Subject: Ring main unit for our distribution substations

We run a medium-voltage cable network and need a gas-insulated ring main unit for indoor transformer substations. Each unit loops one ring cable in and out and feeds one transformer. We expect to order 1,000 a year. It should be a middle-priced product.

The network is 24 kV, 50 Hz, with 125 kV impulse level. The ring carries 630 A and the transformer feeder 200 A. Fault current is 20 kA for one second, 50 kA peak. The unit must disconnect a faulted transformer without any outside supply. Our control room must then be able to restore the feeder without a visit, from a 24 V DC supply; a close order should take no more than 5 s.

Our doorways and rooms allow 1,350 mm width, 800 mm depth and 1,300 mm height, and our lifting gear 320 kg. Cables come up from a trench and end in screened connectors for EN 50181 type C cones, which must sit at least 600 mm above the floor. Later we may couple another of your units on the left.

Rooms range from -25 to 40 °C and sometimes flood, so the high-voltage parts must stand being under water. An internal arc must not vent towards the operator.

One person works the unit from the front, with no more than 250 N on a lever. Nobody may reach a cable that is not earthed, and earthing a live cable by mistake must be survivable. Every operation must take a padlock, including against remote control.

You are a switchgear works with sheet-metal, machining and resin-casting shops. Large press tools will not pay at this volume. Gas handling needs trained people, so it should happen once, in your works, and never on site.

**Design reasoning**

**What the room and the voltage leave**

Nine cable phases must stand side by side in 1,350 mm. In air, 125 kV impulse asks for about 220 mm between phases. With 25 mm conductors that makes 9 × 245 = 2.2 m. Everything live therefore goes into one gas tank, and outside it only epoxy and screened connectors carry voltage.

I choose SF6. The phases then stand at a pitch of 107 mm, with 45.5 mm of gas between neighbouring contact holders. The filling is 0.23 bar gauge at 20 °C. At -25 °C this falls to 1.24 × 248/293 = 1.05 bar absolute, still above the air outside, so a cold tank does not draw in air.

The tank sits high, from 280 to 1,008 mm, with the cones in its front wall at 680 mm. The cable boxes lie in front of it and reach down to the floor. The drives fill the 90 mm between tank and fascia, above the boxes; the breaker's reaches on into a hood.

**A thin tank under 32 kN**

At full load in 40 °C air the gas reaches 0.38 bar. On the back wall that is 1.177 × 0.723 m × 38 kPa = 32 kN. A smooth 6 mm wall would still see about 0.47 × 0.038 × (723/6)² = 260 MPa, above the yield of 304 stainless, and 6 mm all round would add some 75 kg of sheet, against about 20 kg of ribs saved. I use 2.5 mm 304 with folded ribs, flat ribs in roof and floor, and four stays from front to back. Between its ribs the back wall spans 152 mm at most: 0.5 × 0.038 × (152/2.5)² = 70 MPa. The ribs and the other walls, some with large holes, must still be calculated before release.

Roof, front and floor are one sheet, laser cut and folded twice, so there is no press tool. Austenitic steel also avoids the heating that magnetic steel would suffer round single-phase holes. A bursting disc of 180 mm in the tank floor vents behind the cable boxes, away from the operator.

**One rod for closed, open and earthed**

Separate load and earthing switches would need two sets of moving contacts and an interlock between them. Instead, each phase has one vertical rod. Down, it enters a finger contact that leads to the busbar. Up, it enters an earth socket in the roof. It cannot do both. A crank of 80 mm turning 60° each way moves it 80 × sin 60° = 69.3 mm. In the middle position at least 48 mm stays open to either side.

The rods are 20 mm copper-chromium-zirconium, silver plated. Those of the ring switches have an 8 mm bore: 630/264 = 2.4 A/mm², and about 3.1 at the small gas inlet. The busbars are 30 × 10 mm copper. At 50 kA peak and 100 mm spacing, neighbours push with 2×10⁻⁷ × 50,000²/0.1 = 5 kN per metre, so epoxy braces hold them midway between the bays. Their bolt heads sit in round shield cups.

Tungsten-copper takes the arc at both ends of the rod and at the mouth of the earth socket, which must survive closing on a live cable.

**Breaking load, and breaking a fault**

A fuse would clear a transformer fault without a supply, but somebody must then drive out and replace it. That rules it out. A vacuum interrupter would need a disconnector in series and a second drive. The feeder therefore gets a gas breaker on the same three-position rod.

In the ring switches a PTFE piston on the rod blows gas through its hollow tip. In the breaker the arc moves to a ring electrode, whose coil spins it. It heats the gas in an epoxy chamber, which blows back through a nozzle at current zero. Current transformers on the bushings power the protection relay, so tripping needs no outside supply.

**Speed that does not depend on the hand**

Contacts moved directly by a lever would creep. Each spindle instead charges a spring while a slotted plate idles past the contact crank. Past dead centre the spring throws the contacts.

The breaker's closing spring has a rate of 60 N/mm and is pressed in 45.5 mm at dead centre and 19.6 mm at closed. It gives off ½ × 60 × (45.5² − 19.6²) = 51 J. With friction the charging torque is about 50 N m, or 167 N with the hand 300 mm out on the lever. Shock absorbers take what energy is left.

The breaker closes through a pawl, and a second spring opens it. A curved sector lies over the pawl for the last 54° of closing, so a trip works even before the contacts are fully closed.

A 24 V gear motor gives 20 N m at 11 rpm. Spur gears of 3:1 bring 57 N m and 22° per second, so the 60° to dead centre take 2.7 s.

**Nobody reaches a live cable**

A shutter, driven by the contact shaft, lets only one spindle leave "open". It also carries the position flag, so the flag cannot disagree with the shaft. A finger locks each cable cover as its earth opens. With the cover off, a sprung bar closes the earthing port to the lever. Each port has a flap that takes a padlock. So has the trip button, which could otherwise be pressed with every port locked. The striker does not need the button, so this padlock never holds up a protective trip.

**Making a thousand a year**

- Tank, cabinet, drive plates and levers are laser cut, and folded where needed. Hole patterns can change without new dies.
- Shafts, pins and contacts are turned. The main cranks, slotted plates and latches are case hardened.
- Bushings, posts, yokes and chambers are epoxy, cast under pressure, the first two round their inserts. The bushings follow EN 50181 type C. Three further cones in the left wall take the later extension.
- Small flaps, flags and lamp cases are moulded.
- Relay, fault indicators, gear motor, shock absorbers, contact rings, gauge, bursting disc and terminals are bought.

**Order of assembly**

1. Weld the tank with its back open.
2. Fit bushings and shafts from outside, poles and busbars from behind, and the breaker's rods from above through the earth sockets.
3. Weld on the back, evacuate, leak-test and fill. Evacuation takes place inside a vacuum chamber, because otherwise the walls would carry a full bar inwards.
4. Add sensors, side panels, rails and cable boxes.
5. Build the drives on the tank's front and wire them.
6. Fit fascias, hood, roof and covers, then test.

No gas work remains for the site.

**Check against the brief**

- Size: met. Over screw heads and guide pins it is about 1,225 × 716 × 1,148 mm, against 1,350 × 800 × 1,300 mm.
- Mass: met by estimate, about 276 kg in parts and 1.5 kg of gas. With its wiring the unit is specified at 280 kg, of 320 kg allowed. To be weighed.
- Cone height: met, 680 mm where at least 600 mm is asked. Type C cones: met.
- Extension on the left: missed in part. This unit has the cones and guide pins on its left, but no cones on its right, so a second unit of the same build cannot yet couple to it. The coupling itself is still to be designed, and this must come before release: the cones that it plugs into cannot be changed once the tank is closed. The later unit needs such cones in its right wall too, and busbars that reach them.
- Lever force: met by calculation, 167 N of 250 N.
- Remote closing: met by calculation, 2.7 s to dead centre within the 5 s for a close order. After a trip a separate reset order comes first, and takes 90/22 = 4.1 s to dead centre. Together that is 6.8 s. Whether the 5 s must cover both is still to be asked of the buyer; if so, the gear motor must be faster. The motor has only 14% torque in hand.
- 630 A in the ring and 200 A in the feeder at 40 °C: to be tested. With losses estimated at 250 W over 2.7 m² of wall, the tank should warm by about 12 K.
- 125 kV impulse, 20 kA for one second and 50 kA peak: to be tested.
- Tripping without an outside supply: to be tested; relay and striker live on the current transformers.
- Operation at -25 °C: to be tested.
- Breaking 630 A with the ring switches: to be tested.
- Breaking 20 kA: to be tested. This is the largest risk; only a type test can prove the chamber.
- Closing an earth on a live cable: to be tested.
- Internal arc: to be tested. The vent points the right way.
- Flooding: to be tested for tank and connectors. Drives and relay are not waterproof.
- Access only to earthed cables: missed in part. The interlocks hold in normal use; with the cover off, a hand can still push in the feeler that holds the port's bar aside, or push the bar's own foot, which hangs into the cable box. Both must be guarded so that only the cover can move them. The cover goes on along a slant, so the feeler's guard needs a slot that lets in an edge of the cover but no finger. Its shape is still to be worked out.
- Padlocks: missed in part. They stop the lever at every port and the hand at the trip button, but not the breaker's motor. The selector switches off remote closing, but not remote opening, and has no lock. It must be a padlockable one that stops both. For this the opening order, which runs from the terminals straight to the relay, has to be led through the hood, whose plug has only two ways.
- Price: not costed. Parts and labour must be priced before release, to show whether it is a middle-priced product.

Two more points stay open. SF6 is a strong greenhouse gas, and where it is barred this unit cannot be sold. The EU bars it from most new switchgear up to 24 kV from 2026. Before release the buyer must tell us where the units will stand; if SF6 is barred there, gas, clearances, ring switches and breaker must be designed anew. Tripping against a stalled closing stroke takes an estimated 130 N of the striker's 150 N. That is too little in hand for a protective trip: the striker must be stronger, and will then be harder to set again.

**What comes next**

The model that follows does not have these changes yet. Before them, the buyer must say where the units will stand and whether the 5 s must cover the reset too.

1. Measure the tripping force, also in the cold, and choose the striker by it. This holds up release.
2. Guard feeler and port bar, and redraw the selector with its wiring. This holds up release too.
3. Design the coupling, and settle the left-hand cones by it. Release waits for this too.
4. Run the tests that are still open above, breaking 20 kA first. They hold up release as well.
5. Calculate the tank's ribs and other walls, and price parts and labour. Release waits for both.
6. Design the right-hand wall. This may follow later.

design.py (build123d, millimetres) builds the pieces and their assembly, and ends with product, the parts list, where each made piece names the folder of its shop programs. Its other words: bodies: what moves as one, the first standing still; joins: how the copies of a body hold; joints: a tree, each at 0 in the pose drawn; stops: copies that meet at the end of a range; loops: pins that close a linkage; couples: gears, screws, belts and cables; followers: pushed along until they touch; springs: their two ends; cables: drawn only; order: each copy with the way it comes from, and how far; show: about six seconds of the product at work; stands: false if it is held, hung or bolted down; mounted: what a wall, door or bench holds; part_of: the larger machine; limbs: a latch, tab or flap that bends as part of its piece; yearly: how many are made in a year; spec: the ratings, loads, sizes and flows of such a product; drives: what moves each axis; tools: tool points with their payload; harnesses: wires and cables with their ends, holds and runs, cut to length; fills: oil, gas, sand, potting or vacuum in a vessel, not drawn. Part 1 of 8:

FILE: design.py
"""Gas-insulated ring main unit, 24 kV, 630 A: load switch, motorised breaker, load switch; extensible on the left."""

import math
from contextlib import contextmanager

from build123d import *


LEFT, RIGHT, FRONT, BACK, DOWN, UP = (-1, 0, 0), (1, 0, 0), (0, -1, 0), (0, 1, 0), (0, 0, -1), (0, 0, 1)
SIDES = (-1, 1)
CUT, ON_FOOT = Mode.SUBTRACT, (Align.CENTER, Align.CENTER, Align.MIN)


def polar(radius, angle, about=(0, 0)):
    return (about[0] + radius * math.cos(math.radians(angle)), about[1] + radius * math.sin(math.radians(angle)))


def swung(point, angle, about=(0, 0)):
    """A point of a lever whose pivot lies at about, with the lever at that angle."""
    return polar(point[1], angle + 90, polar(point[0], angle, about))


def bearing(a, b):
    return math.degrees(math.atan2(b[1] - a[1], b[0] - a[0]))


# ---------------------------------------------------------------- Main sizes
WIDTH, DEPTH, HEIGHT = 1186, 710, 1142
BODY_DEPTH = 630
PANEL_T, SKIN_T, RAIL_T, FOIL_T = 2, 1.5, 2.5, 0.5
SIDE_X = WIDTH / 2
INNER_X = SIDE_X - PANEL_T
LEDGE_Z, FASCIA_Y = 787, 254
ROOF_Z = HEIGHT - PANEL_T
RIDGE_Y, SHOULDER = 350, (416, 1039)
BAY_PITCH, PHASE_PITCH = 397, 107
BAYS = (-BAY_PITCH, 0, BAY_PITCH)
PHASES = (-PHASE_PITCH, 0, PHASE_PITCH)
POLES = [bay + phase for bay in BAYS for phase in PHASES]
SHAFT_DX, SHAFT_Z = -25, 911
CLEAR = {3: 3.4, 4: 4.5, 6: 6.6, 8: 9, 10: 11, 12: 13.5}
PITCH = {3: 0.5, 4: 0.7, 6: 1, 8: 1.25, 10: 1.5, 12: 1.75, 16: 2}
TAP_DRILL = {3: 2.5, 4: 3.3, 6: 5, 8: 6.8, 10: 8.5, 12: 10.2, 16: 14}
CLINCH_HOLE = {3: 4.2, 4: 5.4, 6: 8.7}
PRESS, SLIP = 0.03, 0.08
HOLE_GAP = 0.1
STUD_FLANGE = 1

# ---------------------------------------------------------------- Tank
TANK_T = 2.5
TANK_X = INNER_X - TANK_T
TANK_FRONT, TANK_BACK, TANK_FLOOR, TANK_TOP = 346, 610, 280, 1008
POLE_Y = (TANK_FRONT + TANK_BACK) / 2
RIB_W, RIB_H, LONG_RIB = 50, 18, 700
SHORT_RIB, SIDE_RIB = BAY_PITCH - RIB_W, TANK_X - (BAY_PITCH + RIB_W) / 2  # each ends on a long rib or an end wall
SIDE_RIB_X, END_RIBS_Z = TANK_X - SIDE_RIB / 2, (450, 630, 850)
WIDE_RIB_W, WIDE_RIB_H, WIDE_RIB_T = 80, 20, 3
FRONT_RIBS_Z, INNER_RIB_Z = (390, 520), 785
STAY_D, STAYS_Z, STAYS_X = 12, (560, 790), [side * BAY_PITCH / 2 for side in SIDES]
TANK_SPAN = TANK_BACK - TANK_FRONT - 2 * TANK_T
STAY_L = TANK_SPAN - RIB_H
FLAT_RIB_T, FLOOR_RIB_H, ROOF_RIB_H, FLOOR_RIB_PITCH = 4, 20, 25, 236
STRINGER_Y, STRINGER_L = 535, 2 * (TANK_X - FLAT_RIB_T) / 3
STRINGER_PITCH = STRINGER_L + FLAT_RIB_T
DISC_HOLE, DISC_AT, VALVE_HOLE, VALVE_AT = 180, (0, 484), 16, (535, 378)
ROOF_STUDS, FLOOR_STUDS = [(-450, 432), (450, 432)], [(-450, 364), (450, 364)]
CAGE_AT, CAGE_STUDS = (BAY_PITCH / 2, POLE_Y), [(0, -51), (0, 51)]
TERMINALS_AT, TERMINAL_RAIL, TERMINAL_STUDS, TERMINAL_PITCH, TERMINAL_WAYS, HAT_H = (-430, 375), 200, 175, 5.2, 30, 7.5
TERMINAL_ROW, TERMINAL_H = 7, 42
ROOF_FOOT, TERMINALS_Z, BACK_WALL_TOP = TANK_TOP + STUD_FLANGE + PANEL_T, TANK_TOP + STUD_FLANGE, TANK_FLOOR - STUD_FLANGE
LEVER_AT, LEVER_ARM, LEVER_D, LEVER_SEAT, LEVER_RISE = (-330, 590), 350, 14, 13, 14
LEVER_SHOULDER, DOG_H, PILOT_D, PILOT_L, PILOT_SEAT = 56, 5, 12, 30, 17

# ---------------------------------------------------------------- Bushings, poles and bars
BUSHING_Z = 680
CONE_TIP, CONE_FOOT, CONE_L, COLLAR_D, CONE_THREAD = 46, 56, 90, 70, 29  # EN 50181 outer cone, type C
COLLAR_L, FLANGE_D, FLANGE_T, BUSHING_HOLE = 45, 86, 12, 62
CONE_END = FLANGE_T + COLLAR_L + CONE_L
STEM_D, STEM_IN = 25, 85
SCREEN_D, SCREEN_L, TAP_L, TAP_PIN = 45, 50, 30, 8
CLAMP_T, CLAMP_STUD_FOOT, CLAMP_STUD_D, CLAMP_STUD_L = 4, (20, 2.5), 12, 25
CLAMP_STUDS = [(x, z) for x in (-150, -PHASE_PITCH / 2, PHASE_PITCH / 2, 150) for z in (-45, 45)]
CT_SCREWS = [(-20, -60), (20, -60)]
CT_D, CT_L, CT_FOOT, CT_LEAD, SENSOR_D = 104, 36, 5, 12, 96
CT_CORE, CT_COIL = (82, 94, 7, 29), (77, 99, 4, 32)  # bore, outside, from, to
CRANK_R, THROW = 80, 60
STROKE = CRANK_R * math.sin(math.radians(THROW))
YOKE_Z, YOKE_H, YOKE_FACE, YOKE_PIN = SHAFT_Z + STROKE, 36, 401.5, 12
SHOE_D, SHOE_FLATS, SHOE_L = 24, 16, 11
CRANK_Y, CRANK_T, CRANK_FLATS, CRANK_SHOULDER, SHAFT_SHORT, SHAFT_FLOAT = 400, 8, 14, 18, 0.6, 0.3
DAMPER, CLOSING_DAMPER_L, EARTHING_DAMPER_L = (19.4, 36), 25.7, 4.7  # bore, outside
GLAND_OUT, GLAND_IN, GLAND_D, BUSH_D, BUSH_L = 5, 33, 34, 23, 10
GLAND_SEALS = (-10, -18)
ROD_D, ROD_TIP, ROD_TOP = 20, 718, 1024
PISTON_AT, PISTON_T, PISTON_LIP = 25, 8, 3
BLAST_D, BLAST_L, BLAST_INLET, NOZZLE_D, TIP_L, TIP_SPIGOT = 8, 42, 5, 6, 5, (13, 4)
TIP_ROUND, DOME_L, DOME_ROUND = 4, 8, 7.5
BAND_COIL, BAND_D, BAND_L, BAND_AT = 6, 32, 6.5, 1
GUIDE_RING, GUIDE_GROOVE_L, GUIDE_RING_AT = (ROD_D + 0.06, 23, 9.7), 10, 20  # bore, outside, length
TUBE_D, TUBE_BORE, TUBE_FOOT = 50, 44, 564
HEAD_Z, HEAD_H, HEAD_HALF, HEAD_SPIGOT, HEAD_BORE, HEAD_SCREWS, HEAD_SEAT = 766, 32, 26, 10, 21, 18, 11.5
FOOT_Z, POST_Z, SPIGOT_TOP, MOUTH_Z = 532, 553, 570, 594
TULIP_D, TULIP_BORE, TULIP_FOOT, FOOT_THREAD, FINGER_ROOT, FINGER_SLIT = 27, 21.2, (24, 8), 14, 15, 2
FINGER_GROOVE, FINGER_NOSE = (26.4, 44, 60.2), (8, 3)  # floor, from, to; wide, high
FINGER_SPRING = (26.1, 27.7, 16)  # bore, outside, length
HOLDER_FRONT, HOLDER_BACK, HOLDER_H, HOLDER_BORE, HOLDER_PRESS, EXHAUST_D, EXHAUST_AT = 31.5, 22.5, 30.5, 34, 0.06, 18, 13
INSERT_L, POST_DX = 38, 24  # the post's bolt passes beside the fingers
POST_L = POLE_Y - HOLDER_FRONT - TANK_FRONT - TANK_T
ARC_COIL_L, ARC_CORE_D, ARC_D, ARC_FLANGE, ARC_RING_T = 25.5, 32, 43, 2, 3
CHAMBER_D, CHAMBER_BORE, CHAMBER_FOOT, CHAMBER_TOP, CHAMBER_END_T, CHAMBER_RIM = 100, 90, 576, 657, 8, 14
CHAMBER_NECK, VENT_D, VENT_Z, ROD_GUIDE_Z = 52, 22, 700, 722
THROAT_D, THROAT_FOOT, THROAT_TOP, NOZZLE_SEAT = 20.5, 612, 632, 40
LINK_T, BAR_W, BAR_T, DROPPER_W, DROPPER_T = 8, 30, 10, 32, 8
BAR_EDGE, CUP_D, CUP_BORE, CUP_H, CUP_FLOOR = 3, 41, 24.5, 14.5, 2
BUSBARS = [(POLE_Y - 58, 370), (POLE_Y, 452), (POLE_Y + 58, 370)]
BRACES_X, BRACE_T, BRACE_LEG = [side * BAY_PITCH / 2 for side in SIDES], 28, 44
EXTENSIONS = [(y + side * BAR_T, z) for (y, z), side in zip(BUSBARS, (1, 1, -1))]
EXTENSION_FACE, EXTENSION_CONE = 21, (40, 22, 50)  # inner cone: mouth, floor, depth
EXTENSION_SCREEN = (50, 54, -6, 11)  # bore, outside, from, to
EXTENSION_STUDS = [(378, 354), (578, 354), (478, 335), (445, 484), (531, 484)]
EXTENSION_PLATE = [(368, 325, 6), (588, 325, 6), (588, 400, 6), (545, 498, 6), (431, 498, 6), (368, 400, 6)]
SOCKET_D, SOCKET_H, SOCKET_HOLE, SOCKET_FLAT, SOCKET_BOLT, SOCKET_TOP = 60, 26, 36, 28, 16, 37
SOCKET_MOUTH, MAKING_RING = -5, (30, 4)  # outside, thickness
SOCKET_COLLAR = (SOCKET_HOLE + HOLE_GAP, 68, 2)  # bore, outside, thickness
CAP_THREAD, CAP_PITCH, CAP_THREAD_L, CAP_GROOVE = 40, 1.5, 8, (13.6, 17.6, 2.3)  # groove: radii and depth
EARTH_W, EARTH_T, EARTH_BAR_Z, STRAP_X = 25, 5, 70, 250
EARTH_BOLTS = (-450, -53, 450)

# ---------------------------------------------------------------- Drives
# Places are (right, up) from the contact shaft as seen from the front; layers count forward from the rear plate.
DRIVE_Y, PLATE_T, PLATE_GAP = 337, 3, 62
DECK = PLATE_GAP + PLATE_T
LEVER_T, MAIN_CRANK_T, CAM_T, SPACER_L = 5, 10, 4, 13
EARTH_LAYER, MAIN_LAYER, ROD_LAYER, SWITCH_LAYER = 7, 12.5, 15, 23
CHEEK_LAYERS, SPRING_LAYER = (33, 51), 44.5
CAM_LAYER, SHUTTER_LAYER, RETURN_LAYER = 65.5, 71.5, 74.5
SHAFT_D, SHAFT_FLATS, NOSE_D, NOSE_FLATS, HUB_D, HUB_FLATS, HEAD_D = 20, 16, 12, 9.5, 16, 13, 22
PIN_D, EYE_D, PILLAR_D, ARM_W = 10, 12, 12, 22
SPINDLE_DOG, LONG_SPINDLE_DOG, LEVER_DOG = 250, 270, 90  # where each dog points, so that the lever clears ledge and hood
OUTPUT_SEAT, OUTPUT_BUSH = 22, (HUB_D + 0.06, 18, 20)  # bore, outside, length
ROD_SEAT, PIVOT_SEAT, SPINDLE_SEAT = 12, 15, 25  # holes that take the bronze bushes
BUSH_FLANGE, BUSH_PRESS, BUSH_GAP = 1, 0.06, 0.17  # pressing and the journal's zinc leave 0.08 of the gap; all are greased with MoS2
FRONT_SHOULDER = PLATE_GAP - BUSH_FLANGE - 0.2
SWITCH_SPINDLES = {"earthing": (154, 104), "switching": (154, -24)}
BREAKER_SPINDLES = {"earthing": (179, 105), "switching": (189, -56)}
SWING, CLOSING_SWING = 90, 150
MAIN_PIN_R, THROW_R = 30, 40
CHORD = 2 * THROW_R * math.sin(math.radians(THROW))
CHEEK_R = CHORD / 2 / math.sin(math.radians(SWING / 2))
THROW_MID = {"earthing": 105, "switching": 255}  # arms at half travel
ROD_ARM_MID = {"earthing": 285, "switching": 255}
SPRING_WAY = {"earthing": 185, "switching": 207}
STRUT_WAY = {"earthing": 185, "switching": 200}  # a load switch's spring is past dead centre before its contacts part
STRUT_REACH, CLOSING_REACH, CLOSING_R, CLOSING_WAY = 172, 147, 24, 194
CLOSING_CHARGE = 60  # from the breaker's reset stop to dead centre
RESET_PIN = polar(CLOSING_R, 121)  # on the closing cheeks; it runs into the reset shock absorber
GUIDE_L, GUIDE_SEAT, TRUNNION_FLAT, SEAT_T = 148, 26, 8, 2.5
SLEEVE_L, SLEEVE_SEAT, SLEEVE_FLOOR = 121, 16, 22
OPENING_WAY, OPENING_SPARE, OPENING_ANCHOR = 285, 3, (-193, 31)  # the opening lever on its stop, and its travel beyond closed
OPENING_EYE = polar(THROW_R, OPENING_WAY)
OPENING_STROKE = math.dist(OPENING_EYE, OPENING_ANCHOR) - math.dist(polar(THROW_R, OPENING_WAY - THROW - OPENING_SPARE), OPENING_ANCHOR)
MAIN_CRANK_W, BREAKER_CRANK_R, SHIM = 25, 57, (12.1, 18, 1.5)
OPENING_PIN = (-BREAKER_CRANK_R, (MAIN_CRANK_W + EYE_D) / 2)
STOP_AT = (34, (ARM_W + PILLAR_D) / 2)
STOP_SLEEVE = (11.6, 20, 26)  # bore, outside, length
MAIN_ARROW, BREAKER_ARROW, ARROW_W = (41, 48.5, 66), (64, 73, 88), 50  # the cam at a main crank's end: back, shoulders, tip
SHOCK_STROKE, SHOCK_SPARE, SHOCK_AXIS, SHOCK_SCREWS = 12, 2, MAIN_LAYER + MAIN_CRANK_T / 2, [(40, -14), (40, 14)]
DRIVE_STUD_HEAD, DRIVE_STUD_L, DRIVE_STAND = 16, 18, TANK_FRONT - DRIVE_Y - PLATE_T
DRIVE_STUDS = [(-100, -95), (-100, 70), (95, -100), (175, 35)]
CAM_R, CAM_PIN_R = 30, 22
NOTCHES = [(180 - THROW, 26, 60), (180, 24.5, 45), (180 + THROW, 26.9, 80)]  # way, root, flank; the steep one holds the open contacts against their weight
LATCH_PIVOT, LATCH_NOSE, LATCH_HOOK = (-46, -45), (13, 45), (20, -59)
LATCH_SPAN, RETURN_SPAN, NECK_D, NECK_AT = 70, 38, 2.4, 8.5
AUXILIARY_REACH, AUXILIARY_TRAVEL, AUXILIARY_SCREWS = 14, 2.5, [(-5.1, 11.1), (5.1, -11.1)]
AUXILIARIES = {"earthed": -THROW, "closed": THROW}
BREAKER_AUXILIARIES = {**AUXILIARIES, "parted": 180 + THROW}  # this one is released only in "open" and "earthed"
SHUTTER_PIVOT = (88, 0)
SHUTTER_SWING = 180 - bearing(SHUTTER_PIVOT, polar(CAM_PIN_R, THROW))
BLADE_W, BLADE_TURNS = 11, {"switching": SHUTTER_SWING, "earthing": -SHUTTER_SWING}
TOOTH_WAY, TOOTH_ROOT, TOOTH_TIP, PAWL_PIVOT, PAWL_TAIL, PAWL_POST, PAWL_LIFT = 240, 29.5, 31.5, (28, 34), 19.5, (12, 50.5), 9
HORN_R, HORN_W, HORN_WAY, HORN_GAP = 66.5, 6, 88, 0.4  # the pawl's horn, from the closing spindle
SECTOR_PIVOT, SECTOR_END = polar(75, 113, BREAKER_SPINDLES["switching"]), 232  # the trip sector lies over the horn for the last 54 degrees of closing
TRIP_PIVOT, TRIP_HOOK, TRIP_TOE, TRIP_HEEL = (62, -5), (-12, 67), (-34, 106.5), (0, -65)
TRIP_FINGER, FINGER_HEAD = polar(33, bearing(TRIP_PIVOT, SECTOR_PIVOT)), 12
TRIP_LEVER_T, TRIP_FLATS = 2.5, NOSE_FLATS + 0.03  # broached; the zinc takes up the rest
REARM_R, REARM_T, REARM_WAY = 36, 12, 227  # the cam that sets the striker again
REARM_OVER, REARM_ARM = 4, (9, 4, 160)  # its over-travel, and the springy arm that takes this up: root, tip, length
REARM_LEVEL = BREAKER_SPINDLES["switching"][1] - TRIP_PIVOT[1] + REARM_R - REARM_OVER
BRAKE_R, BRAKE_W, BRAKE_T, BRAKE_WAY, BRAKE_PIN, BRAKE_LAYER = 31, 14, 12, 266, 6, CAM_LAYER + REARM_T  # the arm that brakes the closing spindle, as closed
CLOSING_SHOCK_WAY, CLOSING_SHOCK_FOOT, CLOSING_SHOCK_HOLES = 185, 6, [(27, -17), (27, 17)]
CATCH_PIVOT, CATCH_T, CATCH_W, CATCH_GAP, CATCH_LIFT = (-70, -85), 12, 12, 1.2, 20  # the breaker's stop for "open"
CATCH_NOSE, CATCH_HOOK, CATCH_SPAN, CATCH_SPRING_LAYER = (75, -21), polar(22, 173), 42, 3.7
CATCH_L = -CATCH_PIVOT[1] - ARROW_W / 2 - CATCH_GAP
CATCH_CAM = (200, 180, 136, 58)  # on the earthing throw plate, with the earth open: its rest, rise and dwell lie between these ways
FLAG_PEGS, FLAG_RISE, FLAG_T = [(-56, 0), (-38, 0)], 3.5, 2
PEG_D, PEG_BORE, PEG_HEAD = 3.8, 2, (5.6, 0.8)  # heat staked behind the shutter
STRIKER_AT, STRIKER_SCREWS, STRIKER_STROKE, BUTTON_STROKE = (106, -70), [(0, -19), (0, 19)], 6, 8.5
LOCK_PIN, LOCK_AT, LOCK_CRANK_R, LOCK_FLAG_R, LOCK_HALF = polar(28, 50), (78, -141), 50, 29, 28
LOCK_FRONT, LOCK_BACK, LOCK_ARM_T = 10, 327, 3
LOCK_DX = SHAFT_DX + LOCK_AT[0]
LOCK_CRANK_PIN = polar(LOCK_CRANK_R, 180 - LOCK_HALF, LOCK_AT)
FEELER_AT, FEELER_STOP = (139, -158), LOCK_BACK - 0.4
FEELER_D, FEELER_TAIL, FEELER_TRAVEL, FEELER_SPRING = 10, 7, 12, 45
FEELER_CLIP = LOCK_FRONT + 0.4 + PANEL_T + FEELER_TRAVEL
BAR_LAYER, PORT_BAR_T, PORT_BAR_W, BAR_PIVOTS = 74.5, 2.5, 12, [(170, -76), (234, -108)]  # the bar across the earthing port: in a switch, in the breaker
FEELER_CONE, FEELER_CONE_PIN = [(26, 0), (26, 9), (14, 18), (14, 25)], 3.5  # diameter, place
FEELER_CONE_Y = DRIVE_Y - BAR_LAYER - PORT_BAR_T + 2 - FEELER_CONE[1][1]
BAR_SLOTS = [(111, 133), (154, 212)]  # in the ledges
OUTPUT_WAY = 324  # closed, crank and rod stand 6 degrees short of a straight line: this unloads the pawl, and is over twice their friction angle
RESET_NOSE = (11, 34.5)


def output_radius():
    """The crank whose swing takes the breaker's throw plate from end to end."""
    pins = [Vector(polar(THROW_R, THROW_MID["switching"] + side * THROW)) - Vector(BREAKER_SPINDLES["switching"]) for side in (1, -1)]
    along = [pin.dot(Vector(polar(1, way))) for pin, way in zip(pins, (OUTPUT_WAY, OUTPUT_WAY - CLOSING_SWING))]
    return (pins[0].length ** 2 - pins[1].length ** 2) / (2 * (along[0] - along[1]))


OUTPUT_R = output_radius()
BUFFER = (11.6, 20, 13)  # bore, outside, length
BUFFER_AT = swung((OUTPUT_R, 22), OUTPUT_WAY, BREAKER_SPINDLES["switching"])
CARRIER_WAY = TOOTH_WAY + bearing((0, 0), PAWL_PIVOT)
CARRIER_STOPS = [swung((31, side * STOP_AT[1]), CARRIER_WAY - turn, BREAKER_SPINDLES["switching"]) for side, turn in ((1, 0), (-1, CLOSING_SWING))]


def stop_pillars(job, spindle):
    """The pillars that a pair of cheeks meets at the open end, where the stop is soft, and at the far end of its swing."""
    return [swung((STOP_AT[0], (ARM_W + STOP_SLEEVE[1]) / 2), ROD_ARM_MID[job] + SWING / 2, spindle), swung((STOP_AT[0], -STOP_AT[1]), SPRING_WAY[job] - SWING / 2, spindle)]


def linkage(job, breaker):
    """One spindle's train as it stands: spindle, its angle, spring pin, trunnion, and the two ends of its rod."""
    spindle, closing = (BREAKER_SPINDLES if breaker else SWITCH_SPINDLES)[job], breaker and job == "switching"
    off = SWING / 2 if job == "switching" else -SWING / 2
    angle = CLOSING_WAY + CLOSING_CHARGE if closing else SPRING_WAY[job] + off
    return {"spindle": spindle, "angle": angle,
            "pin": polar(CLOSING_R if closing else CHEEK_R, angle, spindle),
            "trunnion": polar(CLOSING_REACH, CLOSING_WAY, spindle) if closing else polar(STRUT_REACH, STRUT_WAY[job], spindle),
            "throw": polar(THROW_R, THROW_MID[job] + THROW),
            "crank": polar(OUTPUT_R, OUTPUT_WAY, spindle) if closing else polar(CHEEK_R, ROD_ARM_MID[job] + off, spindle)}


SWITCH_PILLARS = [at for job, spindle in SWITCH_SPINDLES.items() for at in stop_pillars(job, spindle)] + [(-125, -70), (-125, 100)]
BREAKER_PILLARS = stop_pillars("earthing", BREAKER_SPINDLES["earthing"]) + [BUFFER_AT, (-125, -70), (-70, 80)]
SPRINGS = {  # wire, outside, active coils, free length
    "Toggle spring": (5.5, 30, 11, 116), "Switching spring": (5.5, 30, 11, 117),  # they give off 22 J, and 19 J to close or 26 J to open
    "Closing spring": (6, 33, 11, 132), "Opening spring": (4.5, 26.5, 20, 180),  # 51 J and 21 J
    "Latch spring": (1.8, 9.8, 24, 60), "Return spring": (0.7, 7, 24, 29), "Pawl spring": (0.7, 5, 7, 14.5), "Button spring": (0.8, 11, 7, 38),
    "Feeler spring": (0.9, 9.6, 20, 72), "Catch spring": (0.8, 6, 28, 32)}

# ---------------------------------------------------------------- Motor drive of the breaker, under the hood
MOTOR_LAYER = 145
MOTOR_DECK = MOTOR_LAYER + PLATE_T
MOTOR_PILLARS = [(x, y) for x in (91, 219) for y in (-93, 136)]
MOTOR_PILLAR_FLATS = 14
MODULE, WHEEL_TEETH, PINION_TEETH, BACKLASH = 1.5, 54, 18, 0.1
GEAR_RATIO = WHEEL_TEETH / PINION_TEETH
PINION_AT = polar(MODULE * (WHEEL_TEETH + PINION_TEETH) / 2, 180, BREAKER_SPINDLES["switching"])
COLLAR_LAYER = MOTOR_DECK + 0.5
HUB_R, HUB_L, HUB_PIN, TRACK_L, GEAR_FACE = 18, 14.5, 10.7, 6, 12
PINION_HUB, PINION_PIN, MOTOR_SHAFT_D = 22, 7, 14
GEARBOX_D, GEARBOX_L, GEARBOX_PILOT, GEARBOX_SCREWS = 64, 44, 26, [polar(25, 60 + 120 * k) for k in range(3)]
WORM_AT, MOTOR_D, MOTOR_END = (27, -26), 48, 125
LIMIT_WAYS = {"reset": 240, "charged": 240 - CLOSING_SWING}  # where the flat of the wheel's hub points at each end
INTERLOCK_WAY = 270
MOTOR_BOARD, MOTOR_BOARD_AT, MOTOR_BOARD_RISE = (70, 76, 2), (120, 82), 10
MOTOR_BOARD_SCREWS = [(x, y) for x in (-30, 30) for y in (-33, 33)]
WAY_PITCH, WAY_ROW, WAY_MOUTH, SUPPLY_WAYS, SWITCH_WAYS = 5.08, 32, (4.6, 4), 6, 8  # mouth: before the pin, over the board
LEVER_SENSOR, LEVER_SENSOR_AT, LEVER_SENSOR_STUDS = (16, 28, 6), 21, [(2, -9), (2, 9)]
LEVER_SENSOR_WAYS = (90, 0)  # from the earthing port and from the closing port

# ---------------------------------------------------------------- Cable boxes
PARTITION_X, PARTITION_FACE = 219, 36
POST_FACE_X, POST_LEG = 538, 42
BACK_WALL_Y, BACK_WALL_TABS, TAB_H = 312, (142, 243), 16
PARTITION_TAB_Z = 165
CABLE_Y, CABLE_HOLE, CLEAT_Z, CLEAT_HALF, CLEAT_SCREWS = 170, 52, 105, 24, 27
RAIL_X, RAIL_H, RAIL_LIP, RAIL_SCREW_Z = 588, 43, 22, 28
RAIL_END_SCREW, RAIL_MID_SCREW, REAR_SCREW_X = 581, 13.5, 578
RAIL_SQUARES = (72, 214, 238, 395, 551)
ANCHOR_X, ANCHOR_Y, RAIL_ROW = 570, -62, -49
RAIL_HOLES = [(ANCHOR_X, ANCHOR_Y), (580, -44), (567, -42), (355, RAIL_ROW), (290, RAIL_ROW), (265, ANCHOR_Y)]  # in the foot, to each side
REAR_ANCHOR_X, REAR_ANCHOR_Y = 500, 590
POST_SCREWS = [(13, 26), (13, 393), (13, 746)]
FLOOR_BOLTS = [(54, 14), (358, 14)]
LEDGE_SEAM, LEDGE_DROP = 222, 26.5
LEDGE_TOP_Y, LEDGE_TOP_END, LEDGE_TOP_MID = (28, 230), 569, 17
LEDGE_FRONT_Z, LEDGE_FRONT_END, LEDGE_FRONT_MID = 774, 550.5, 24.5
COVER_FOOT, COVER_TOP, COVER_DEEP, COVER_LIFT, COVER_TILT = 49, 761, 28, 40, 45
SWITCH_COVER = {"half": 173, "hook": 158, "screw": 107, "notch": LEDGE_FRONT_END - BAY_PITCH}
BREAKER_COVER = {"half": 220, "hook": 199, "screw": 147, "notch": PARTITION_X - LEDGE_FRONT_MID}
HOOKS_Z, HOOK_H, HOOK_SLANT, CATCH_Y, CATCH_BACK = (140, 660), 20, 30, -16, -3
COVER_WAY = (0, *polar(1, 90 + HOOK_SLANT))
HANDLE_L, HANDLE_Z, HANDLE_SCREW_X, HANDLE_SCREW_Z = 290, 499, 136, 511

# ---------------------------------------------------------------- Side panels and extension cover, as (y, z)
TANK_RIVETS = [(562, 1021), (397, 1022), (394, 1056)]
POST_RIVETS = [(281, 1129), (314, 849), (265, 819), (265, 802)]
FASCIA_POST_SCREW = (266, 856)
SLING_HOLES = [(613, 1024), (595, 1020), (461, 1022)]
GROMMETS, GROMMET_HOLE = [(334, 1075), (369, 1053)], (38, 26)
BRACKETS = [((305, 575), 0), ((365, 280), 90), ((573, 280), 90)]  # middle, and the way to its guide pin
BRACKET_W, BRACKET_T, BRACKET_ROW, BRACKET_PITCH = 68, 3, 18, 24
TANK_BOLTS = [swung((-BRACKET_ROW, 0), way, middle) for middle, way in BRACKETS]
BRACKET_STUDS = [swung((-BRACKET_ROW, side * BRACKET_PITCH), way, middle) for middle, way in BRACKETS for side in SIDES]
BONDING_STUD, LIP_STUD = [swung((BRACKET_ROW, -BRACKET_PITCH), way, middle) for middle, way in BRACKETS[::2]]
REAR_TANK_BOLT = (616.5, 559)
CAP_FRONT, CAP_BACK, CAP_FOOT, CAP_TOP, CAP_DEEP, CAP_CORNER = 323, 630, 317, 563, 30, 49
CAP_STUDS = [(349, 555), (604, 555)]

# ---------------------------------------------------------------- Fascias, as (x, z)
FASCIA_EDGES = [(-590.5, -215.5), (-214.5, 221.5), (222.5, 590.5)]
FASCIA_FOOT, FASCIA_LIP = 789, 8
FASCIA_SCREW_X, FASCIA_SCREWS_Z = 582, (887, 1046)
ROOF_SCREWS, ROOF_SCREW_Y = (-578, -240, 168, 563), 268
HOOD_LEFT, HOOD_RIGHT, HOOD_FOOT, HOOD_TOP, HOOD_DEEP = 47, 223, 795, 1072, 108
HOOD_Y, HOOD_WINDOW = FASCIA_Y - HOOD_DEEP, (160, 257)
HOOD_SCREWS = [(x, z) for x in (HOOD_LEFT - 9, HOOD_RIGHT + 9) for z in (811, 1041)]
STANDOFFS = [[(-234, 831)], HOOD_SCREWS[:2], HOOD_SCREWS[2:]]
INSTRUMENT_Z = 1103
LAMPS_X, LAMP_PLATE, LAMP_PLATE_SCREWS = (-475, 41, 318), (138, 55), 127
LAMP_CASE, LAMP_CASE_SCREWS, LAMP_PITCH, LAMP_ROW, TEST_ROW, BOARD_SCREWS, BOARD_AT = (68, 36, 12), 61, 13.5, 6, -8, 41, 5
LAMP_EAR, BOARD, BOARD_T = 2, (48, 30, 1), 1.6
FAULT_INDICATORS_X, METER_CUTOUT, METER_DEEP = (-351, 443), (92, 45), 62  # IEC 61554, 96 x 48
RELAY_AT, RELAY_CUTOUT, RELAY_DEEP, RELAY_DISPLAY, RELAY_DISPLAY_AT = (-124, 1071), (158, 118), 80, (81, 32), (-14.5, 27)
METER_DISPLAY, METER_DISPLAY_AT = (45, 13), (-17.5, 4)
GAUGE_AT, GAUGE_SCREWS = (535, 1104), [polar(29.5, 90 + 120 * k) for k in range(3)]
LABELS_X, LABEL_Z, LABEL, LABEL_SCREWS = (-422, -76, 372), 827, (132, 42), 120
RATING_AT, RATING_PLATE, RATING_RIVETS = (-462, 1003), (120, 60), [(-54.5, 4), (54.5, 4)]
MIMIC_AT, MIMIC_RIVETS = (466, 953), [(-76, 5), (76, 5)]
SPARE_HOLES = [(-540, 955), (-440, 955)]
PLUGS, PLUG_HOLE = [(129, 144), (82, -31)], 22  # from the contact shaft
LOCK_PLUGS, LOCK_PLUG_HOLE, LOCK_RIVET_RISE = [(69, 993), (74, 895), (200, 1011)], 30, 26
HOOD_RIVETS = [(56, 952), (214, 952)] + [(x, z + LOCK_RIVET_RISE) for x, z in LOCK_PLUGS]
BUTTON_AT, BUTTON, BUTTON_STEM, BUTTON_HOLLOW = (-1, 1022), (20, 30), 5, 13
BUTTON_FLAP_AT, BUTTON_FLAP_TOP = (BUTTON_AT[0], BUTTON_AT[1] - 10), 30  # a port's flap, but higher
TRIP_LAMP_AT, SELECTOR_AT, DEVICE_HOLE = (-19, 1059), (194, 918), 22.5  # IEC 60947-5-1
WINDOW_D, PORT_D, FLAP_SWING = 26, 25, 105
HASP_W, HASP_TAB, HASP_TAB_AT, FLAP_HINGE = 34, 14, -25, (-25, 15)  # from the spindle: up, forward
PADLOCK_D, PADLOCK_AT, FLAP_NECK, FLAP_RIM = 7, (-23, 6.5), 14.8, 0.6
FLAP_BORE = (1.6, 2, 40)  # tapers from the middle: two radii and their distance

# ---------------------------------------------------------------- What holds and takes the wiring
SPADE_W, SPADE_T, SPADE_L, SPADE_PITCH, SPADE_RISE = 2.8, 0.8, 6.5, 6, 3.5  # tabs DIN 46244, 2.8 x 0.8
AUXILIARY_TAIL, AUXILIARY_TABS = 8, {"COM": SPADE_PITCH, "NC": 0, "NO": -SPADE_PITCH}
STRIKER_SIZE, STRIKER_TABS = (48, 26), (10, 20)  # tabs: along the case, over the plate
TRIP_LAMP_L, SELECTOR_L = 40, 45  # behind the panel
LAMP_HEADER = [(20.5, 9.5 - 2.5 * k) for k in range(4)]  # JST XH, on the back of the lamp board
MOUNT_W, MOUNT_H, MOUNT_HOLE, MOUNT_STUD, TIE_SLOT = 10, 4.5, 4.8, 11, (5, 2.5)  # for ties 2.5 wide
BRIDGE_SLOTS = [(0, -3.5), (0, 3.5)]
# Tie mounts on the plates of a drive: the place from the contact shaft, and the way that the loom runs there
SIGNAL_MOUNTS = {"drop": ((20, -96), 270), "foot": ((-110, -64), 90), "riser": ((-110, 56), 90)}
SWITCH_FRONT_MOUNTS = {**SIGNAL_MOUNTS, "closed": ((4, 73), 180), "top": ((-70, 100), 90)}
SWITCH_REAR_MOUNTS = {"lower": ((-111, -57), 90), "upper": ((-116, 56), 90), "meter": ((-111, 105), 90), "bar": ((-70, 144), 90)}
BREAKER_FRONT_MOUNTS = {**SIGNAL_MOUNTS, "closed": ((13, 77), 180), "under": ((-52, 84), 0), "top": ((-8, 102), 90),
                        "striker": ((116, 0), 90), "trip": ((116, 92), 90), "spindle": ((140, 140), 0)}
BREAKER_REAR_MOUNTS = {"lower": ((-140, -56), 90), "upper": ((-169, 52), 90)}
STATION_MOUNTS = {"station": ((-128, 142), 0)}  # behind the left drive, for the cables that come in by the side grommet
MOTOR_MOUNTS = {"board": ((146, 22), 0), "branch": ((166, 22), 0), "left": ((122, -12), 90), "pinion": ((96, -56), 90), "reset": ((132, -95), 180)}
MOTOR_REAR_MOUNTS = {"motor": ((162, 136), 0)}
TIE_BAR_H, TIE_BAR_LEAD = 12, 26  # the bar on a switch's rear plate; each tie stands so far before its terminals
SENSOR_WAYS, SENSOR_HOLE = [(-135, 318), (-161, 318)], 20  # through the ledge, from the bay's middle: in a switch, in the breaker
LEDGE_BRIDGES = {"sensors": (-30, 305), "latch": (-38, 264), "spring": (-104, 264)}  # from the bay's middle, and y
BRACKET_BRIDGE = (80, 752)  # from the bay's middle, and z
CLAMP_TIES, CLAMP_TIE_HOLE = [(x + 40, 48) for x in PHASES[:2]], 4.5  # ties through these hold the screened leads behind the clamp plate's edge
CT_LEAD_HOLE = 7  # a current transformer's sleeved leads are sealed into it
MOTOR_WAY, MOTOR_HOLE = (197, 134), 16  # through both plates of the breaker's drive
ARRESTERS_AT, ARRESTER_SIZE, ARRESTER_H = [(-58, 100), (85, 129)], (20, 24), 16  # on the rear plate: a switch's, the breaker's
ARRESTER_SCREWS, ARRESTER_ENTRY = [(16, -6), (16, 6)], 10
DUCT_AT, DUCT_L, DUCT_W, DUCT_H, DUCT_T, DUCT_STUDS = (10, 389), 580, 25, 40, 1.5, [(-240, 0), (0, 0), (240, 0)]
DUCT_PITCH, DUCT_SLOT, DUCT_SILL, DUCT_GATES = 20, 8, 12, {"relay": -80, "breaker": -40, "motor": 160}  # gates: a finger is broken out
ROOF_MOUNTS = {"corner": (-165, 358), "roof": (-85, 358)}
HOOD_MOUNTS = {"upper": ((168, 1005), UP), "lower": ((167, 890), BACK), "tail": ((203, 922), BACK)}  # on the hood's right wall: (y, z), and the loom's way
HOOD_SOCKET_AT, HOOD_SOCKET, HOOD_SOCKET_ENDS = (211, 52), (12, 8), (-10, 14)
RELAY_SOCKETS = {"control": ((44, 7), (30.7, 15.2), 8), "lamp": ((66, 32), (8.6, 11.2), 6)}  # place, mouth, depth: plugs 5.08 x 6 and 3.81 x 2
METER_SOCKET = ((0, 0), (23.8, 11.2), 6)  # plug 3.81 x 6
CT_BLOCK_AT, CT_BLOCK, CT_PITCH, CT_ENTRY = (-4, 22), (56, 20, 16), 7.62, 9  # the relay's screw terminals, entered from below
CT_CLAMPS = [CT_BLOCK_AT[0] + (k - 3) * CT_PITCH for k in range(7)]  # two for each current transformer, and earth
EXTENSION_TAP_WAYS, SCREEN_STUDS = (90, 180, 75), [(390, 412), (571, 408)]


# ================================================================ Features
def outline(corners):
    """A sketch through corners (a, b) or (a, b, radius)."""
    points, runs = [Vector(*c[:2]) for c in corners], []
    for k, corner in enumerate(corners):
        here = points[k]
        if len(corner) < 3 or not corner[2]:
            runs.append([here])
            continue
        back, on = (points[k - 1] - here).normalized(), (points[(k + 1) % len(points)] - here).normalized()
        half, radius = math.acos(back.dot(on)) / 2, corner[2]
        reach = radius / math.tan(half)
        runs.append([here + back * reach, here + (back + on).normalized() * (radius / math.sin(half) - radius), here + on * reach])
    with BuildSketch(mode=Mode.PRIVATE) as sketch:
        with BuildLine():
            for run, after in zip(runs, runs[1:] + runs[:1]):
                if len(run) == 3:
                    ThreePointArc(*run)
                Line(run[-1], after[0])
        make_face()
    return sketch.sketch


def folded(line, t):
    """The section of a folded sheet with inside radius t. The line is one face; the metal lies to its left."""
    points = [Vector(*p) for p in line]
    ways = [(b - a).normalized() for a, b in zip(points, points[1:])]
    near, far = [], []
    for k, point in enumerate(points):
        a, b = ways[max(k - 1, 0)], ways[min(k, len(ways) - 1)]
        other = point + Vector(-a.Y - b.Y, a.X + b.X) * (t / (1 + a.dot(b)))
        radii = (0, 0) if k in (0, len(ways)) else (2 * t, t) if a.cross(b).Z > 0 else (t, 2 * t)
        near.append((point.X, point.Y, radii[0]))
        far.append((other.X, other.Y, radii[1]))
    return outline(near + far[::-1])


def flatted(d, flats):
    """A round with two flats along x."""
    with BuildSketch(mode=Mode.PRIVATE) as sketch:
        Circle(d / 2)
        Rectangle(d + 2, flats, mode=Mode.INTERSECT)
    return sketch.sketch


def arm(a, b, width, mode=Mode.ADD):
    """A round-ended bar from a to b in the open sketch."""
    SlotCenterPoint(((a[0] + b[0]) / 2, (a[1] + b[1]) / 2), b, width, mode=mode)


def holes(d, spots):
    """Round holes in the open sketch."""
    with Locations(*spots):
        Circle(d / 2, mode=CUT)


def round_roots(sketch, radius):
    """Fillets the sharp inside corners of the open sketch's outline."""
    face = sketch.faces()[0]
    roots = [corner for corner in face.outer_wire().vertices() if sum(face.is_inside(polar(0.1, 15 * k + 1, (corner.X, corner.Y))) for k in range(24)) > 13]
    fillet(roots, radius)


def round_inside(part, radius, *levels):
    """Fillets the inside corners of the open part that lie at those levels of z."""
    solid, roots = part.part, []
    for edge in solid.edges():
        middle = edge @ 0.5
        if any(abs((edge @ 0).Z - z) + abs(middle.Z - z) < 0.001 for z in levels):
            a, b = (face.normal_at(middle) for face in solid.faces() if edge in face.edges())
            if a.dot(b) < 0.9 and solid.is_inside(middle + (a - b) * 0.05):
                roots.append(edge)
    fillet(roots, radius)


def along_x(sketch, x0, x1, mode=Mode.ADD):
    """Extrudes a sketch in (y, z)."""
    extrude(Plane.YZ.offset(x0) * sketch, x1 - x0, dir=RIGHT, mode=mode)


def along_y(sketch, y0, y1, mode=Mode.ADD):
    """Extrudes a sketch in (x, z)."""
    extrude(Plane.XZ.offset(-y0) * sketch, y1 - y0, dir=BACK, mode=mode)


def along_z(sketch, z0, z1, mode=Mode.ADD):
    """Extrudes a sketch in (x, y)."""
    extrude(Plane.XY.offset(z0) * sketch, z1 - z0, dir=UP, mode=mode)


def block(x0, x1, y0, y1, z0, z1, mode=Mode.ADD):
    with Locations(((x0 + x1) / 2, (y0 + y1) / 2, (z0 + z1) / 2)):
        Box(abs(x1 - x0), abs(y1 - y0), abs(z1 - z0), mode=mode)


def drill(d, axis, spots, start, end, mode=CUT):
    """Holes along "x", "y" or "z" from start to end; spots give the two other coordinates."""
    k = "xyz".index(axis)
    with Locations(*[(*spot[:k], (start + end) / 2, *spot[k:]) for spot in spots]):
        Cylinder(d / 2, abs(end - start), rotation=((0, 90, 0), (90, 0, 0), (0, 0, 0))[k], mode=mode)


def tapped(d, axis, spots, mouth, end):
    """Blind threads, drilled two pitches deeper."""
    drill(d, axis, spots, mouth, end)
    drill(TAP_DRILL[d], axis, spots, mouth, end + math.copysign(2 * PITCH[d], end - mouth))


def boss(d, axis, spots, start, end):
    drill(d, axis, spots, start, end, Mode.ADD)


def spun(profile, mode=Mode.ADD):
    """Revolves corners (radius, z) about z."""
    revolve(Plane.XZ * outline(profile), Axis.Z, mode=mode)


def turned(start, steps, bore=0, edge=0.5):
    """A stepped round along z with chamfered ends; each step is (diameter, the z at which it ends)."""
    profile, z = [], start
    for d, end in steps:
        profile += [(d / 2, z), (d / 2, end)]
        z = end
    first, last = profile[0][0], profile[-1][0]
    if edge:
        profile = [(first - edge, start), (first, start + edge), *profile[1:-1], (last, z - edge), (last - edge, z)]
    spun([(bore / 2, start), *profile, (bore / 2, z)])


def lead_in(d, z, way, size=0.5):
    """Chamfers the mouth of a bore that runs that way along z."""
    spun([(0, z), (d / 2 + size, z), (d / 2, z + way * size), (0, z + way * size)], CUT)

def mill_flats(flats, z0, z1):
    with Locations(Rot(0, 0, 0), Rot(0, 0, 180)):
        with Locations((0, flats / 2, z0)):
            Box(60, 30, z1 - z0, align=(Align.CENTER, Align.MIN, Align.MIN), mode=CUT)


def leave_dog(way, z0, z1):
    """Cuts a round away but for the quarter that points that way."""
    along_z(outline([(0, 0), *[polar(2 * HEAD_D, way + 45 + 90 * k) for k in range(4)]]), z0, z1, CUT)


def pair(span, up=0):
    return [(side * span / 2, up) for side in SIDES]


def around(middle, spots):
    return [(middle[0] + a, middle[1] + b) for a, b in spots]


def tie_bridge(spot):
    """A sketch of two slots, through which a cable tie takes a loom that runs along x."""
    with BuildSketch(mode=Mode.PRIVATE) as sketch:
        with Locations(*around(spot, BRIDGE_SLOTS)):
            SlotOverall(*TIE_SLOT)
    return sketch.sketch


def other_hand(piece):
    with BuildPart() as part:
        add(piece)
        mirror(about=Plane.YZ, mode=Mode.REPLACE)
    return part.part


CENTRE = [(0, 0)]


# ================================================================ Standard parts
HEXAGONS = {3: (5.5, 2, 2.4), 6: (10, 4, 5.2), 8: (13, 5.3, 6.8), 10: (16, 6.4, 8.4), 12: (18, 7.5, 10.8)}  # across flats, head, nut
E_CLIPS = {4: (9, 0.7), 8: (16, 1), 9: (18.5, 1.1), 12: (23, 1.3)}  # by groove: outside, thickness
CAP_HEAD, BUTTON_HEAD = (10, 6, 5, 0.5), (10.5, 3.3, 4, 2.7)  # M6: across, high, key, edge
DOMED_HEAD = (17.5, 5.5, 6, 5)  # M10
PAN_HEADS = {2.2: (4.2, 1.8), 3: (5.6, 2.4), 4: (8, 3.1)}  # across, high
CLINCH_NUTS, CLINCH_SHANK = {4: (7.9, 2), 6: (11, 4)}, 0.9  # across, high
CONICAL_WASHERS = {6: (14, 1.5), 8: (18, 2), 10: (23, 2.5), 12: (29, 3)}  # across, thick


def hexagon(flats, z0, z1):
    """A hexagon with its corners turned off at both ends."""
    corner = flats / math.sqrt(3)
    drop = (corner - flats / 2) * 0.8
    with BuildPart(mode=Mode.PRIVATE) as head:
        along_z(outline([polar(corner, 60 * k) for k in range(6)]), z0, z1)
        spun([(0, z0), (flats * 0.48, z0), (corner + 0.2, z0 + drop), (corner + 0.2, z1 - drop), (flats * 0.48, z1), (0, z1)], Mode.INTERSECT)
    add(head.part)


def shank(d, length):
    spun([(0, -length), (d * 0.4, -length), (d / 2, d * 0.1 - length), (d / 2, 0), (0, 0)])


def make_bolt(d, length):
    with BuildPart() as part:
        hexagon(HEXAGONS[d][0], 0, HEXAGONS[d][1])
        shank(d, length)
    return part.part


def make_nut(d):
    with BuildPart() as part:
        hexagon(HEXAGONS[d][0], 0, HEXAGONS[d][2])
        drill(d, "z", CENTRE, 0, 20)
    return part.part


def make_flange_screw():
    with BuildPart() as part:
        spun([(0, 0), (7, 0), (7, 1), (4.5, 2), (0, 2)])
        hexagon(10, 0.5, 6)
        shank(6, 10)
    return part.part


def make_anchor_bolt():
    with BuildPart() as part:
        spun([(0, 0), (9.5, 0), (9.5, 1.5), (6, 2.5), (0, 2.5)])
        hexagon(13, 1, 7.5)
        shank(8, RAIL_T)  # drawn down to the floor only
    return part.part


def make_socket_screw(d, length, head, high, key, edge):
    with BuildPart() as part:
        spun([(0, 0), (head / 2, 0), (head / 2, high, edge), (0, high)])
        shank(d, length)
        along_z(outline([polar(key / math.sqrt(3), 60 * k) for k in range(6)]), high * 0.45, high, CUT)
    return part.part


def make_washer_screw(d, length, across, t):
    """With a captive washer; z = 0 is the face that bears on the work."""
    plain = make_socket_screw(d, length, *CAP_HEAD) if d == 6 else make_bolt(d, length)
    with BuildPart() as part:
        add(Pos(0, 0, t) * plain)
        boss(across, "z", CENTRE, 0, t)
    return part.part


def make_joint_screw(d, length):
    """For a current joint: its conical washer keeps the pressure on the copper. The washer is drawn flat, as tightened"""
    return make_washer_screw(d, length, *CONICAL_WASHERS[d])


def make_domed_screw(length):
    """M10, for a current joint whose head stands free in the gas. Its conical washer is drawn flat, as tightened"""
    (across, t), plain = CONICAL_WASHERS[10], make_socket_screw(10, length, *DOMED_HEAD)
    with BuildPart() as part:
        add(Pos(0, 0, t) * plain)
        spun([(0, 0), (across / 2, 0), (across / 2, t, 1), (0, t)])
    return part.part


def make_pan_screw(d, length):
    head, high = PAN_HEADS[d]
    with BuildPart() as part:
        spun([(0, 0), (head / 2, 0), (head / 2, high, high * 0.55), (0, high)])
        shank(d, length)
        with BuildSketch(Plane.XY.offset(high)):
            Rectangle(d, d / 5)
            Rectangle(d / 5, d)
        extrude(amount=-high / 2, mode=CUT)
    return part.part


def make_round(start, steps, bore=0, edge=0):
    """A plain turned part."""
    with BuildPart() as part:
        turned(start, steps, bore, edge)
    return part.part


def make_washer(bore, outside, t):
    return make_round(0, [(outside, t)], bore)


def make_pin(d, length, edge=0):
    return make_round(0, [(d, length)], edge=edge)


def make_spring_pin(d, length):
    return make_round(0, [(d, length)], 0.6 * d)


def make_clinch_nut(d):
    return make_round(-CLINCH_SHANK, [(CLINCH_HOLE[d], 0), CLINCH_NUTS[d]], d)


def make_buffer():
    """It is stretched over its pillar."""
    return make_washer(*BUFFER)


def make_wire_grommet(hole, sheet):
    lip = 1.5
    return make_round(-sheet - lip, [(hole + 2, -sheet), (hole, 0), (hole + 4, lip)], hole - 4, 0.4)


def make_cap_nut():
    """M6. Its dome keeps the stud's end off the wires."""
    with BuildPart() as part:
        hexagon(HEXAGONS[6][0], 0, 5)
        spun([(0, 5), (4.75, 5), (4.75, 12, 4.5), (0, 12)])
        drill(6, "z", CENTRE, 0, 8.3)
    return part.part


def make_test_socket():
    """For a 2 mm test plug."""
    return make_round(-BOARD_T - 1, [(3, 0), (4, 2)], 2)


def make_weld_stud(d, length, flange=20):
    """The wide flange spreads its pull over the thin, gas-tight wall."""
    return make_round(0, [(flange, STUD_FLANGE), (d, length)])


def make_blind_rivet(d, grip):
    with BuildPart() as part:
        spun([(0, -grip - d * 0.6), (d * 0.7, -grip - d * 0.6, d * 0.3), (d * 0.7, -grip), (d / 2, -grip), (d / 2, 0), (d, 0), (d * 0.8, d * 0.3, d * 0.4), (d * 0.2, d * 0.3), (d * 0.2, 0), (0, 0)])
    return part.part


def make_e_clip(groove):
    outside, t = E_CLIPS[groove]
    with BuildPart() as part:
        with BuildSketch():
            Circle(outside / 2)
            Circle(groove / 2, mode=CUT)
            Rectangle(outside, groove * 0.85, align=(Align.MIN, Align.CENTER), mode=CUT)
        extrude(amount=t)
    return part.part


def make_circlip():
    with BuildPart() as part:
        with BuildSketch():
            Circle(12)
            with Locations((12, 0)):
                RectangleRounded(5, 10, 1.5)
            Circle(9.5, mode=CUT)
            Rectangle(16, 1.5, align=(Align.MIN, Align.CENTER), mode=CUT)
        extrude(amount=1.2)
    return part.part


def make_o_ring(bore, cord):
    with BuildPart() as part:
        Torus((bore + cord) / 2, cord / 2)
    return part.part


def make_neck_pin(length):
    return make_round(0, [(4, length - 4.3), (NECK_D, length - 2.7), (4, length)], edge=0.3)


# ================================================================ Tank
def make_tank_shell():
    """Roof, front and floor from one sheet."""
    front = (TANK_FRONT, TANK_FRONT + TANK_T)
    with BuildPart() as part:
        along_x(folded([(TANK_BACK - TANK_T, TANK_TOP), (TANK_FRONT, TANK_TOP), (TANK_FRONT, TANK_FLOOR), (TANK_BACK - TANK_T, TANK_FLOOR)], TANK_T), -TANK_X, TANK_X)
        drill(BUSHING_HOLE, "y", [(x, BUSHING_Z) for x in POLES], *front)
        drill(GLAND_D + 0.2, "y", [(bay + SHAFT_DX, SHAFT_Z) for bay in BAYS], *front)
        drill(SOCKET_HOLE + 0.2, "z", [(x, POLE_Y) for x in POLES], TANK_TOP - TANK_T, TANK_TOP)
        drill(VALVE_HOLE + 0.2, "z", [VALVE_AT], TANK_TOP - TANK_T, TANK_TOP)
        drill(DISC_HOLE, "z", [DISC_AT], TANK_FLOOR, TANK_FLOOR + TANK_T)
    return part.part


def make_tank_back():
    with BuildPart() as part:
        with BuildSketch():
            Rectangle(2 * TANK_X, TANK_TOP - TANK_FLOOR)
        extrude(amount=TANK_T)
    return part.part


def make_tank_end(extended):
    """End wall; its ears take the side panel."""
    with BuildPart() as part:
        with BuildSketch(Plane.YZ):
            add(outline([(340, 244, 4), (625.5, 244, 4), (625.5, 1035, 4), (412, 1035, 4), (396, 1066, 4), (387, 1066, 3), (387, 1014, 4),
                         (340, 1014, 4), (340, 595, 4), (270, 595, 4), (270, 555, 4), (340, 555, 4)]))
            holes(CLEAR[10], TANK_BOLTS)
            holes(CLEAR[6], [REAR_TANK_BOLT])
            holes(6.2, TANK_RIVETS)
            holes(10, SLING_HOLES)
            if extended:
                holes(BUSHING_HOLE, EXTENSIONS)
        extrude(amount=TANK_T)
    return part.part


def make_rib(length, wide=RIB_W, high=RIB_H, t=TANK_T):
    with BuildPart() as part:
        along_x(folded([(wide / 2, 0), (wide / 2, high), (-wide / 2, high), (-wide / 2, 0)], t), -length / 2, length / 2)
    return part.part


def make_wide_rib():
    """Behind the poles, where no stay can pass."""
    return make_rib(LONG_RIB, WIDE_RIB_W, WIDE_RIB_H, WIDE_RIB_T)


def make_flat_rib(length, high):
    """Stands on edge inside the roof or floor, against the gas pressure."""
    end = length / 2
    with BuildPart() as part:
        along_x(outline([(-end, 0, 3), (end, 0, 3), (end, high), (-end, high)]), -FLAT_RIB_T / 2, FLAT_RIB_T / 2)
    return part.part


def make_tank_stay():
    """Ties the front wall to the back against the gas pressure."""
    return make_pin(STAY_D, STAY_L)


def make_lifting_lug():
    with BuildPart() as part:
        with BuildSketch(Plane.YZ):
            add(outline([(-27, 0), (27, 0), (27, 60, 24), (-27, 60, 24)]))
            holes(30, [(0, 32)])
        extrude(amount=3, both=True)
    return part.part


def make_drive_stud():
    """Its head is welded to the tank, and spaces the drive off it."""
    return make_round(0, [(DRIVE_STUD_HEAD, DRIVE_STAND), (8, DRIVE_STUD_L)])


def make_clamp_stud():
    """Its wide foot is welded to the tank. Its shoulder is as high as a bushing's flange and takes the nut's preload: the wall bears only the O-rings' squeeze."""
    return make_round(0, [CLAMP_STUD_FOOT, (CLAMP_STUD_D, FLANGE_T), (6, CLAMP_STUD_L)])
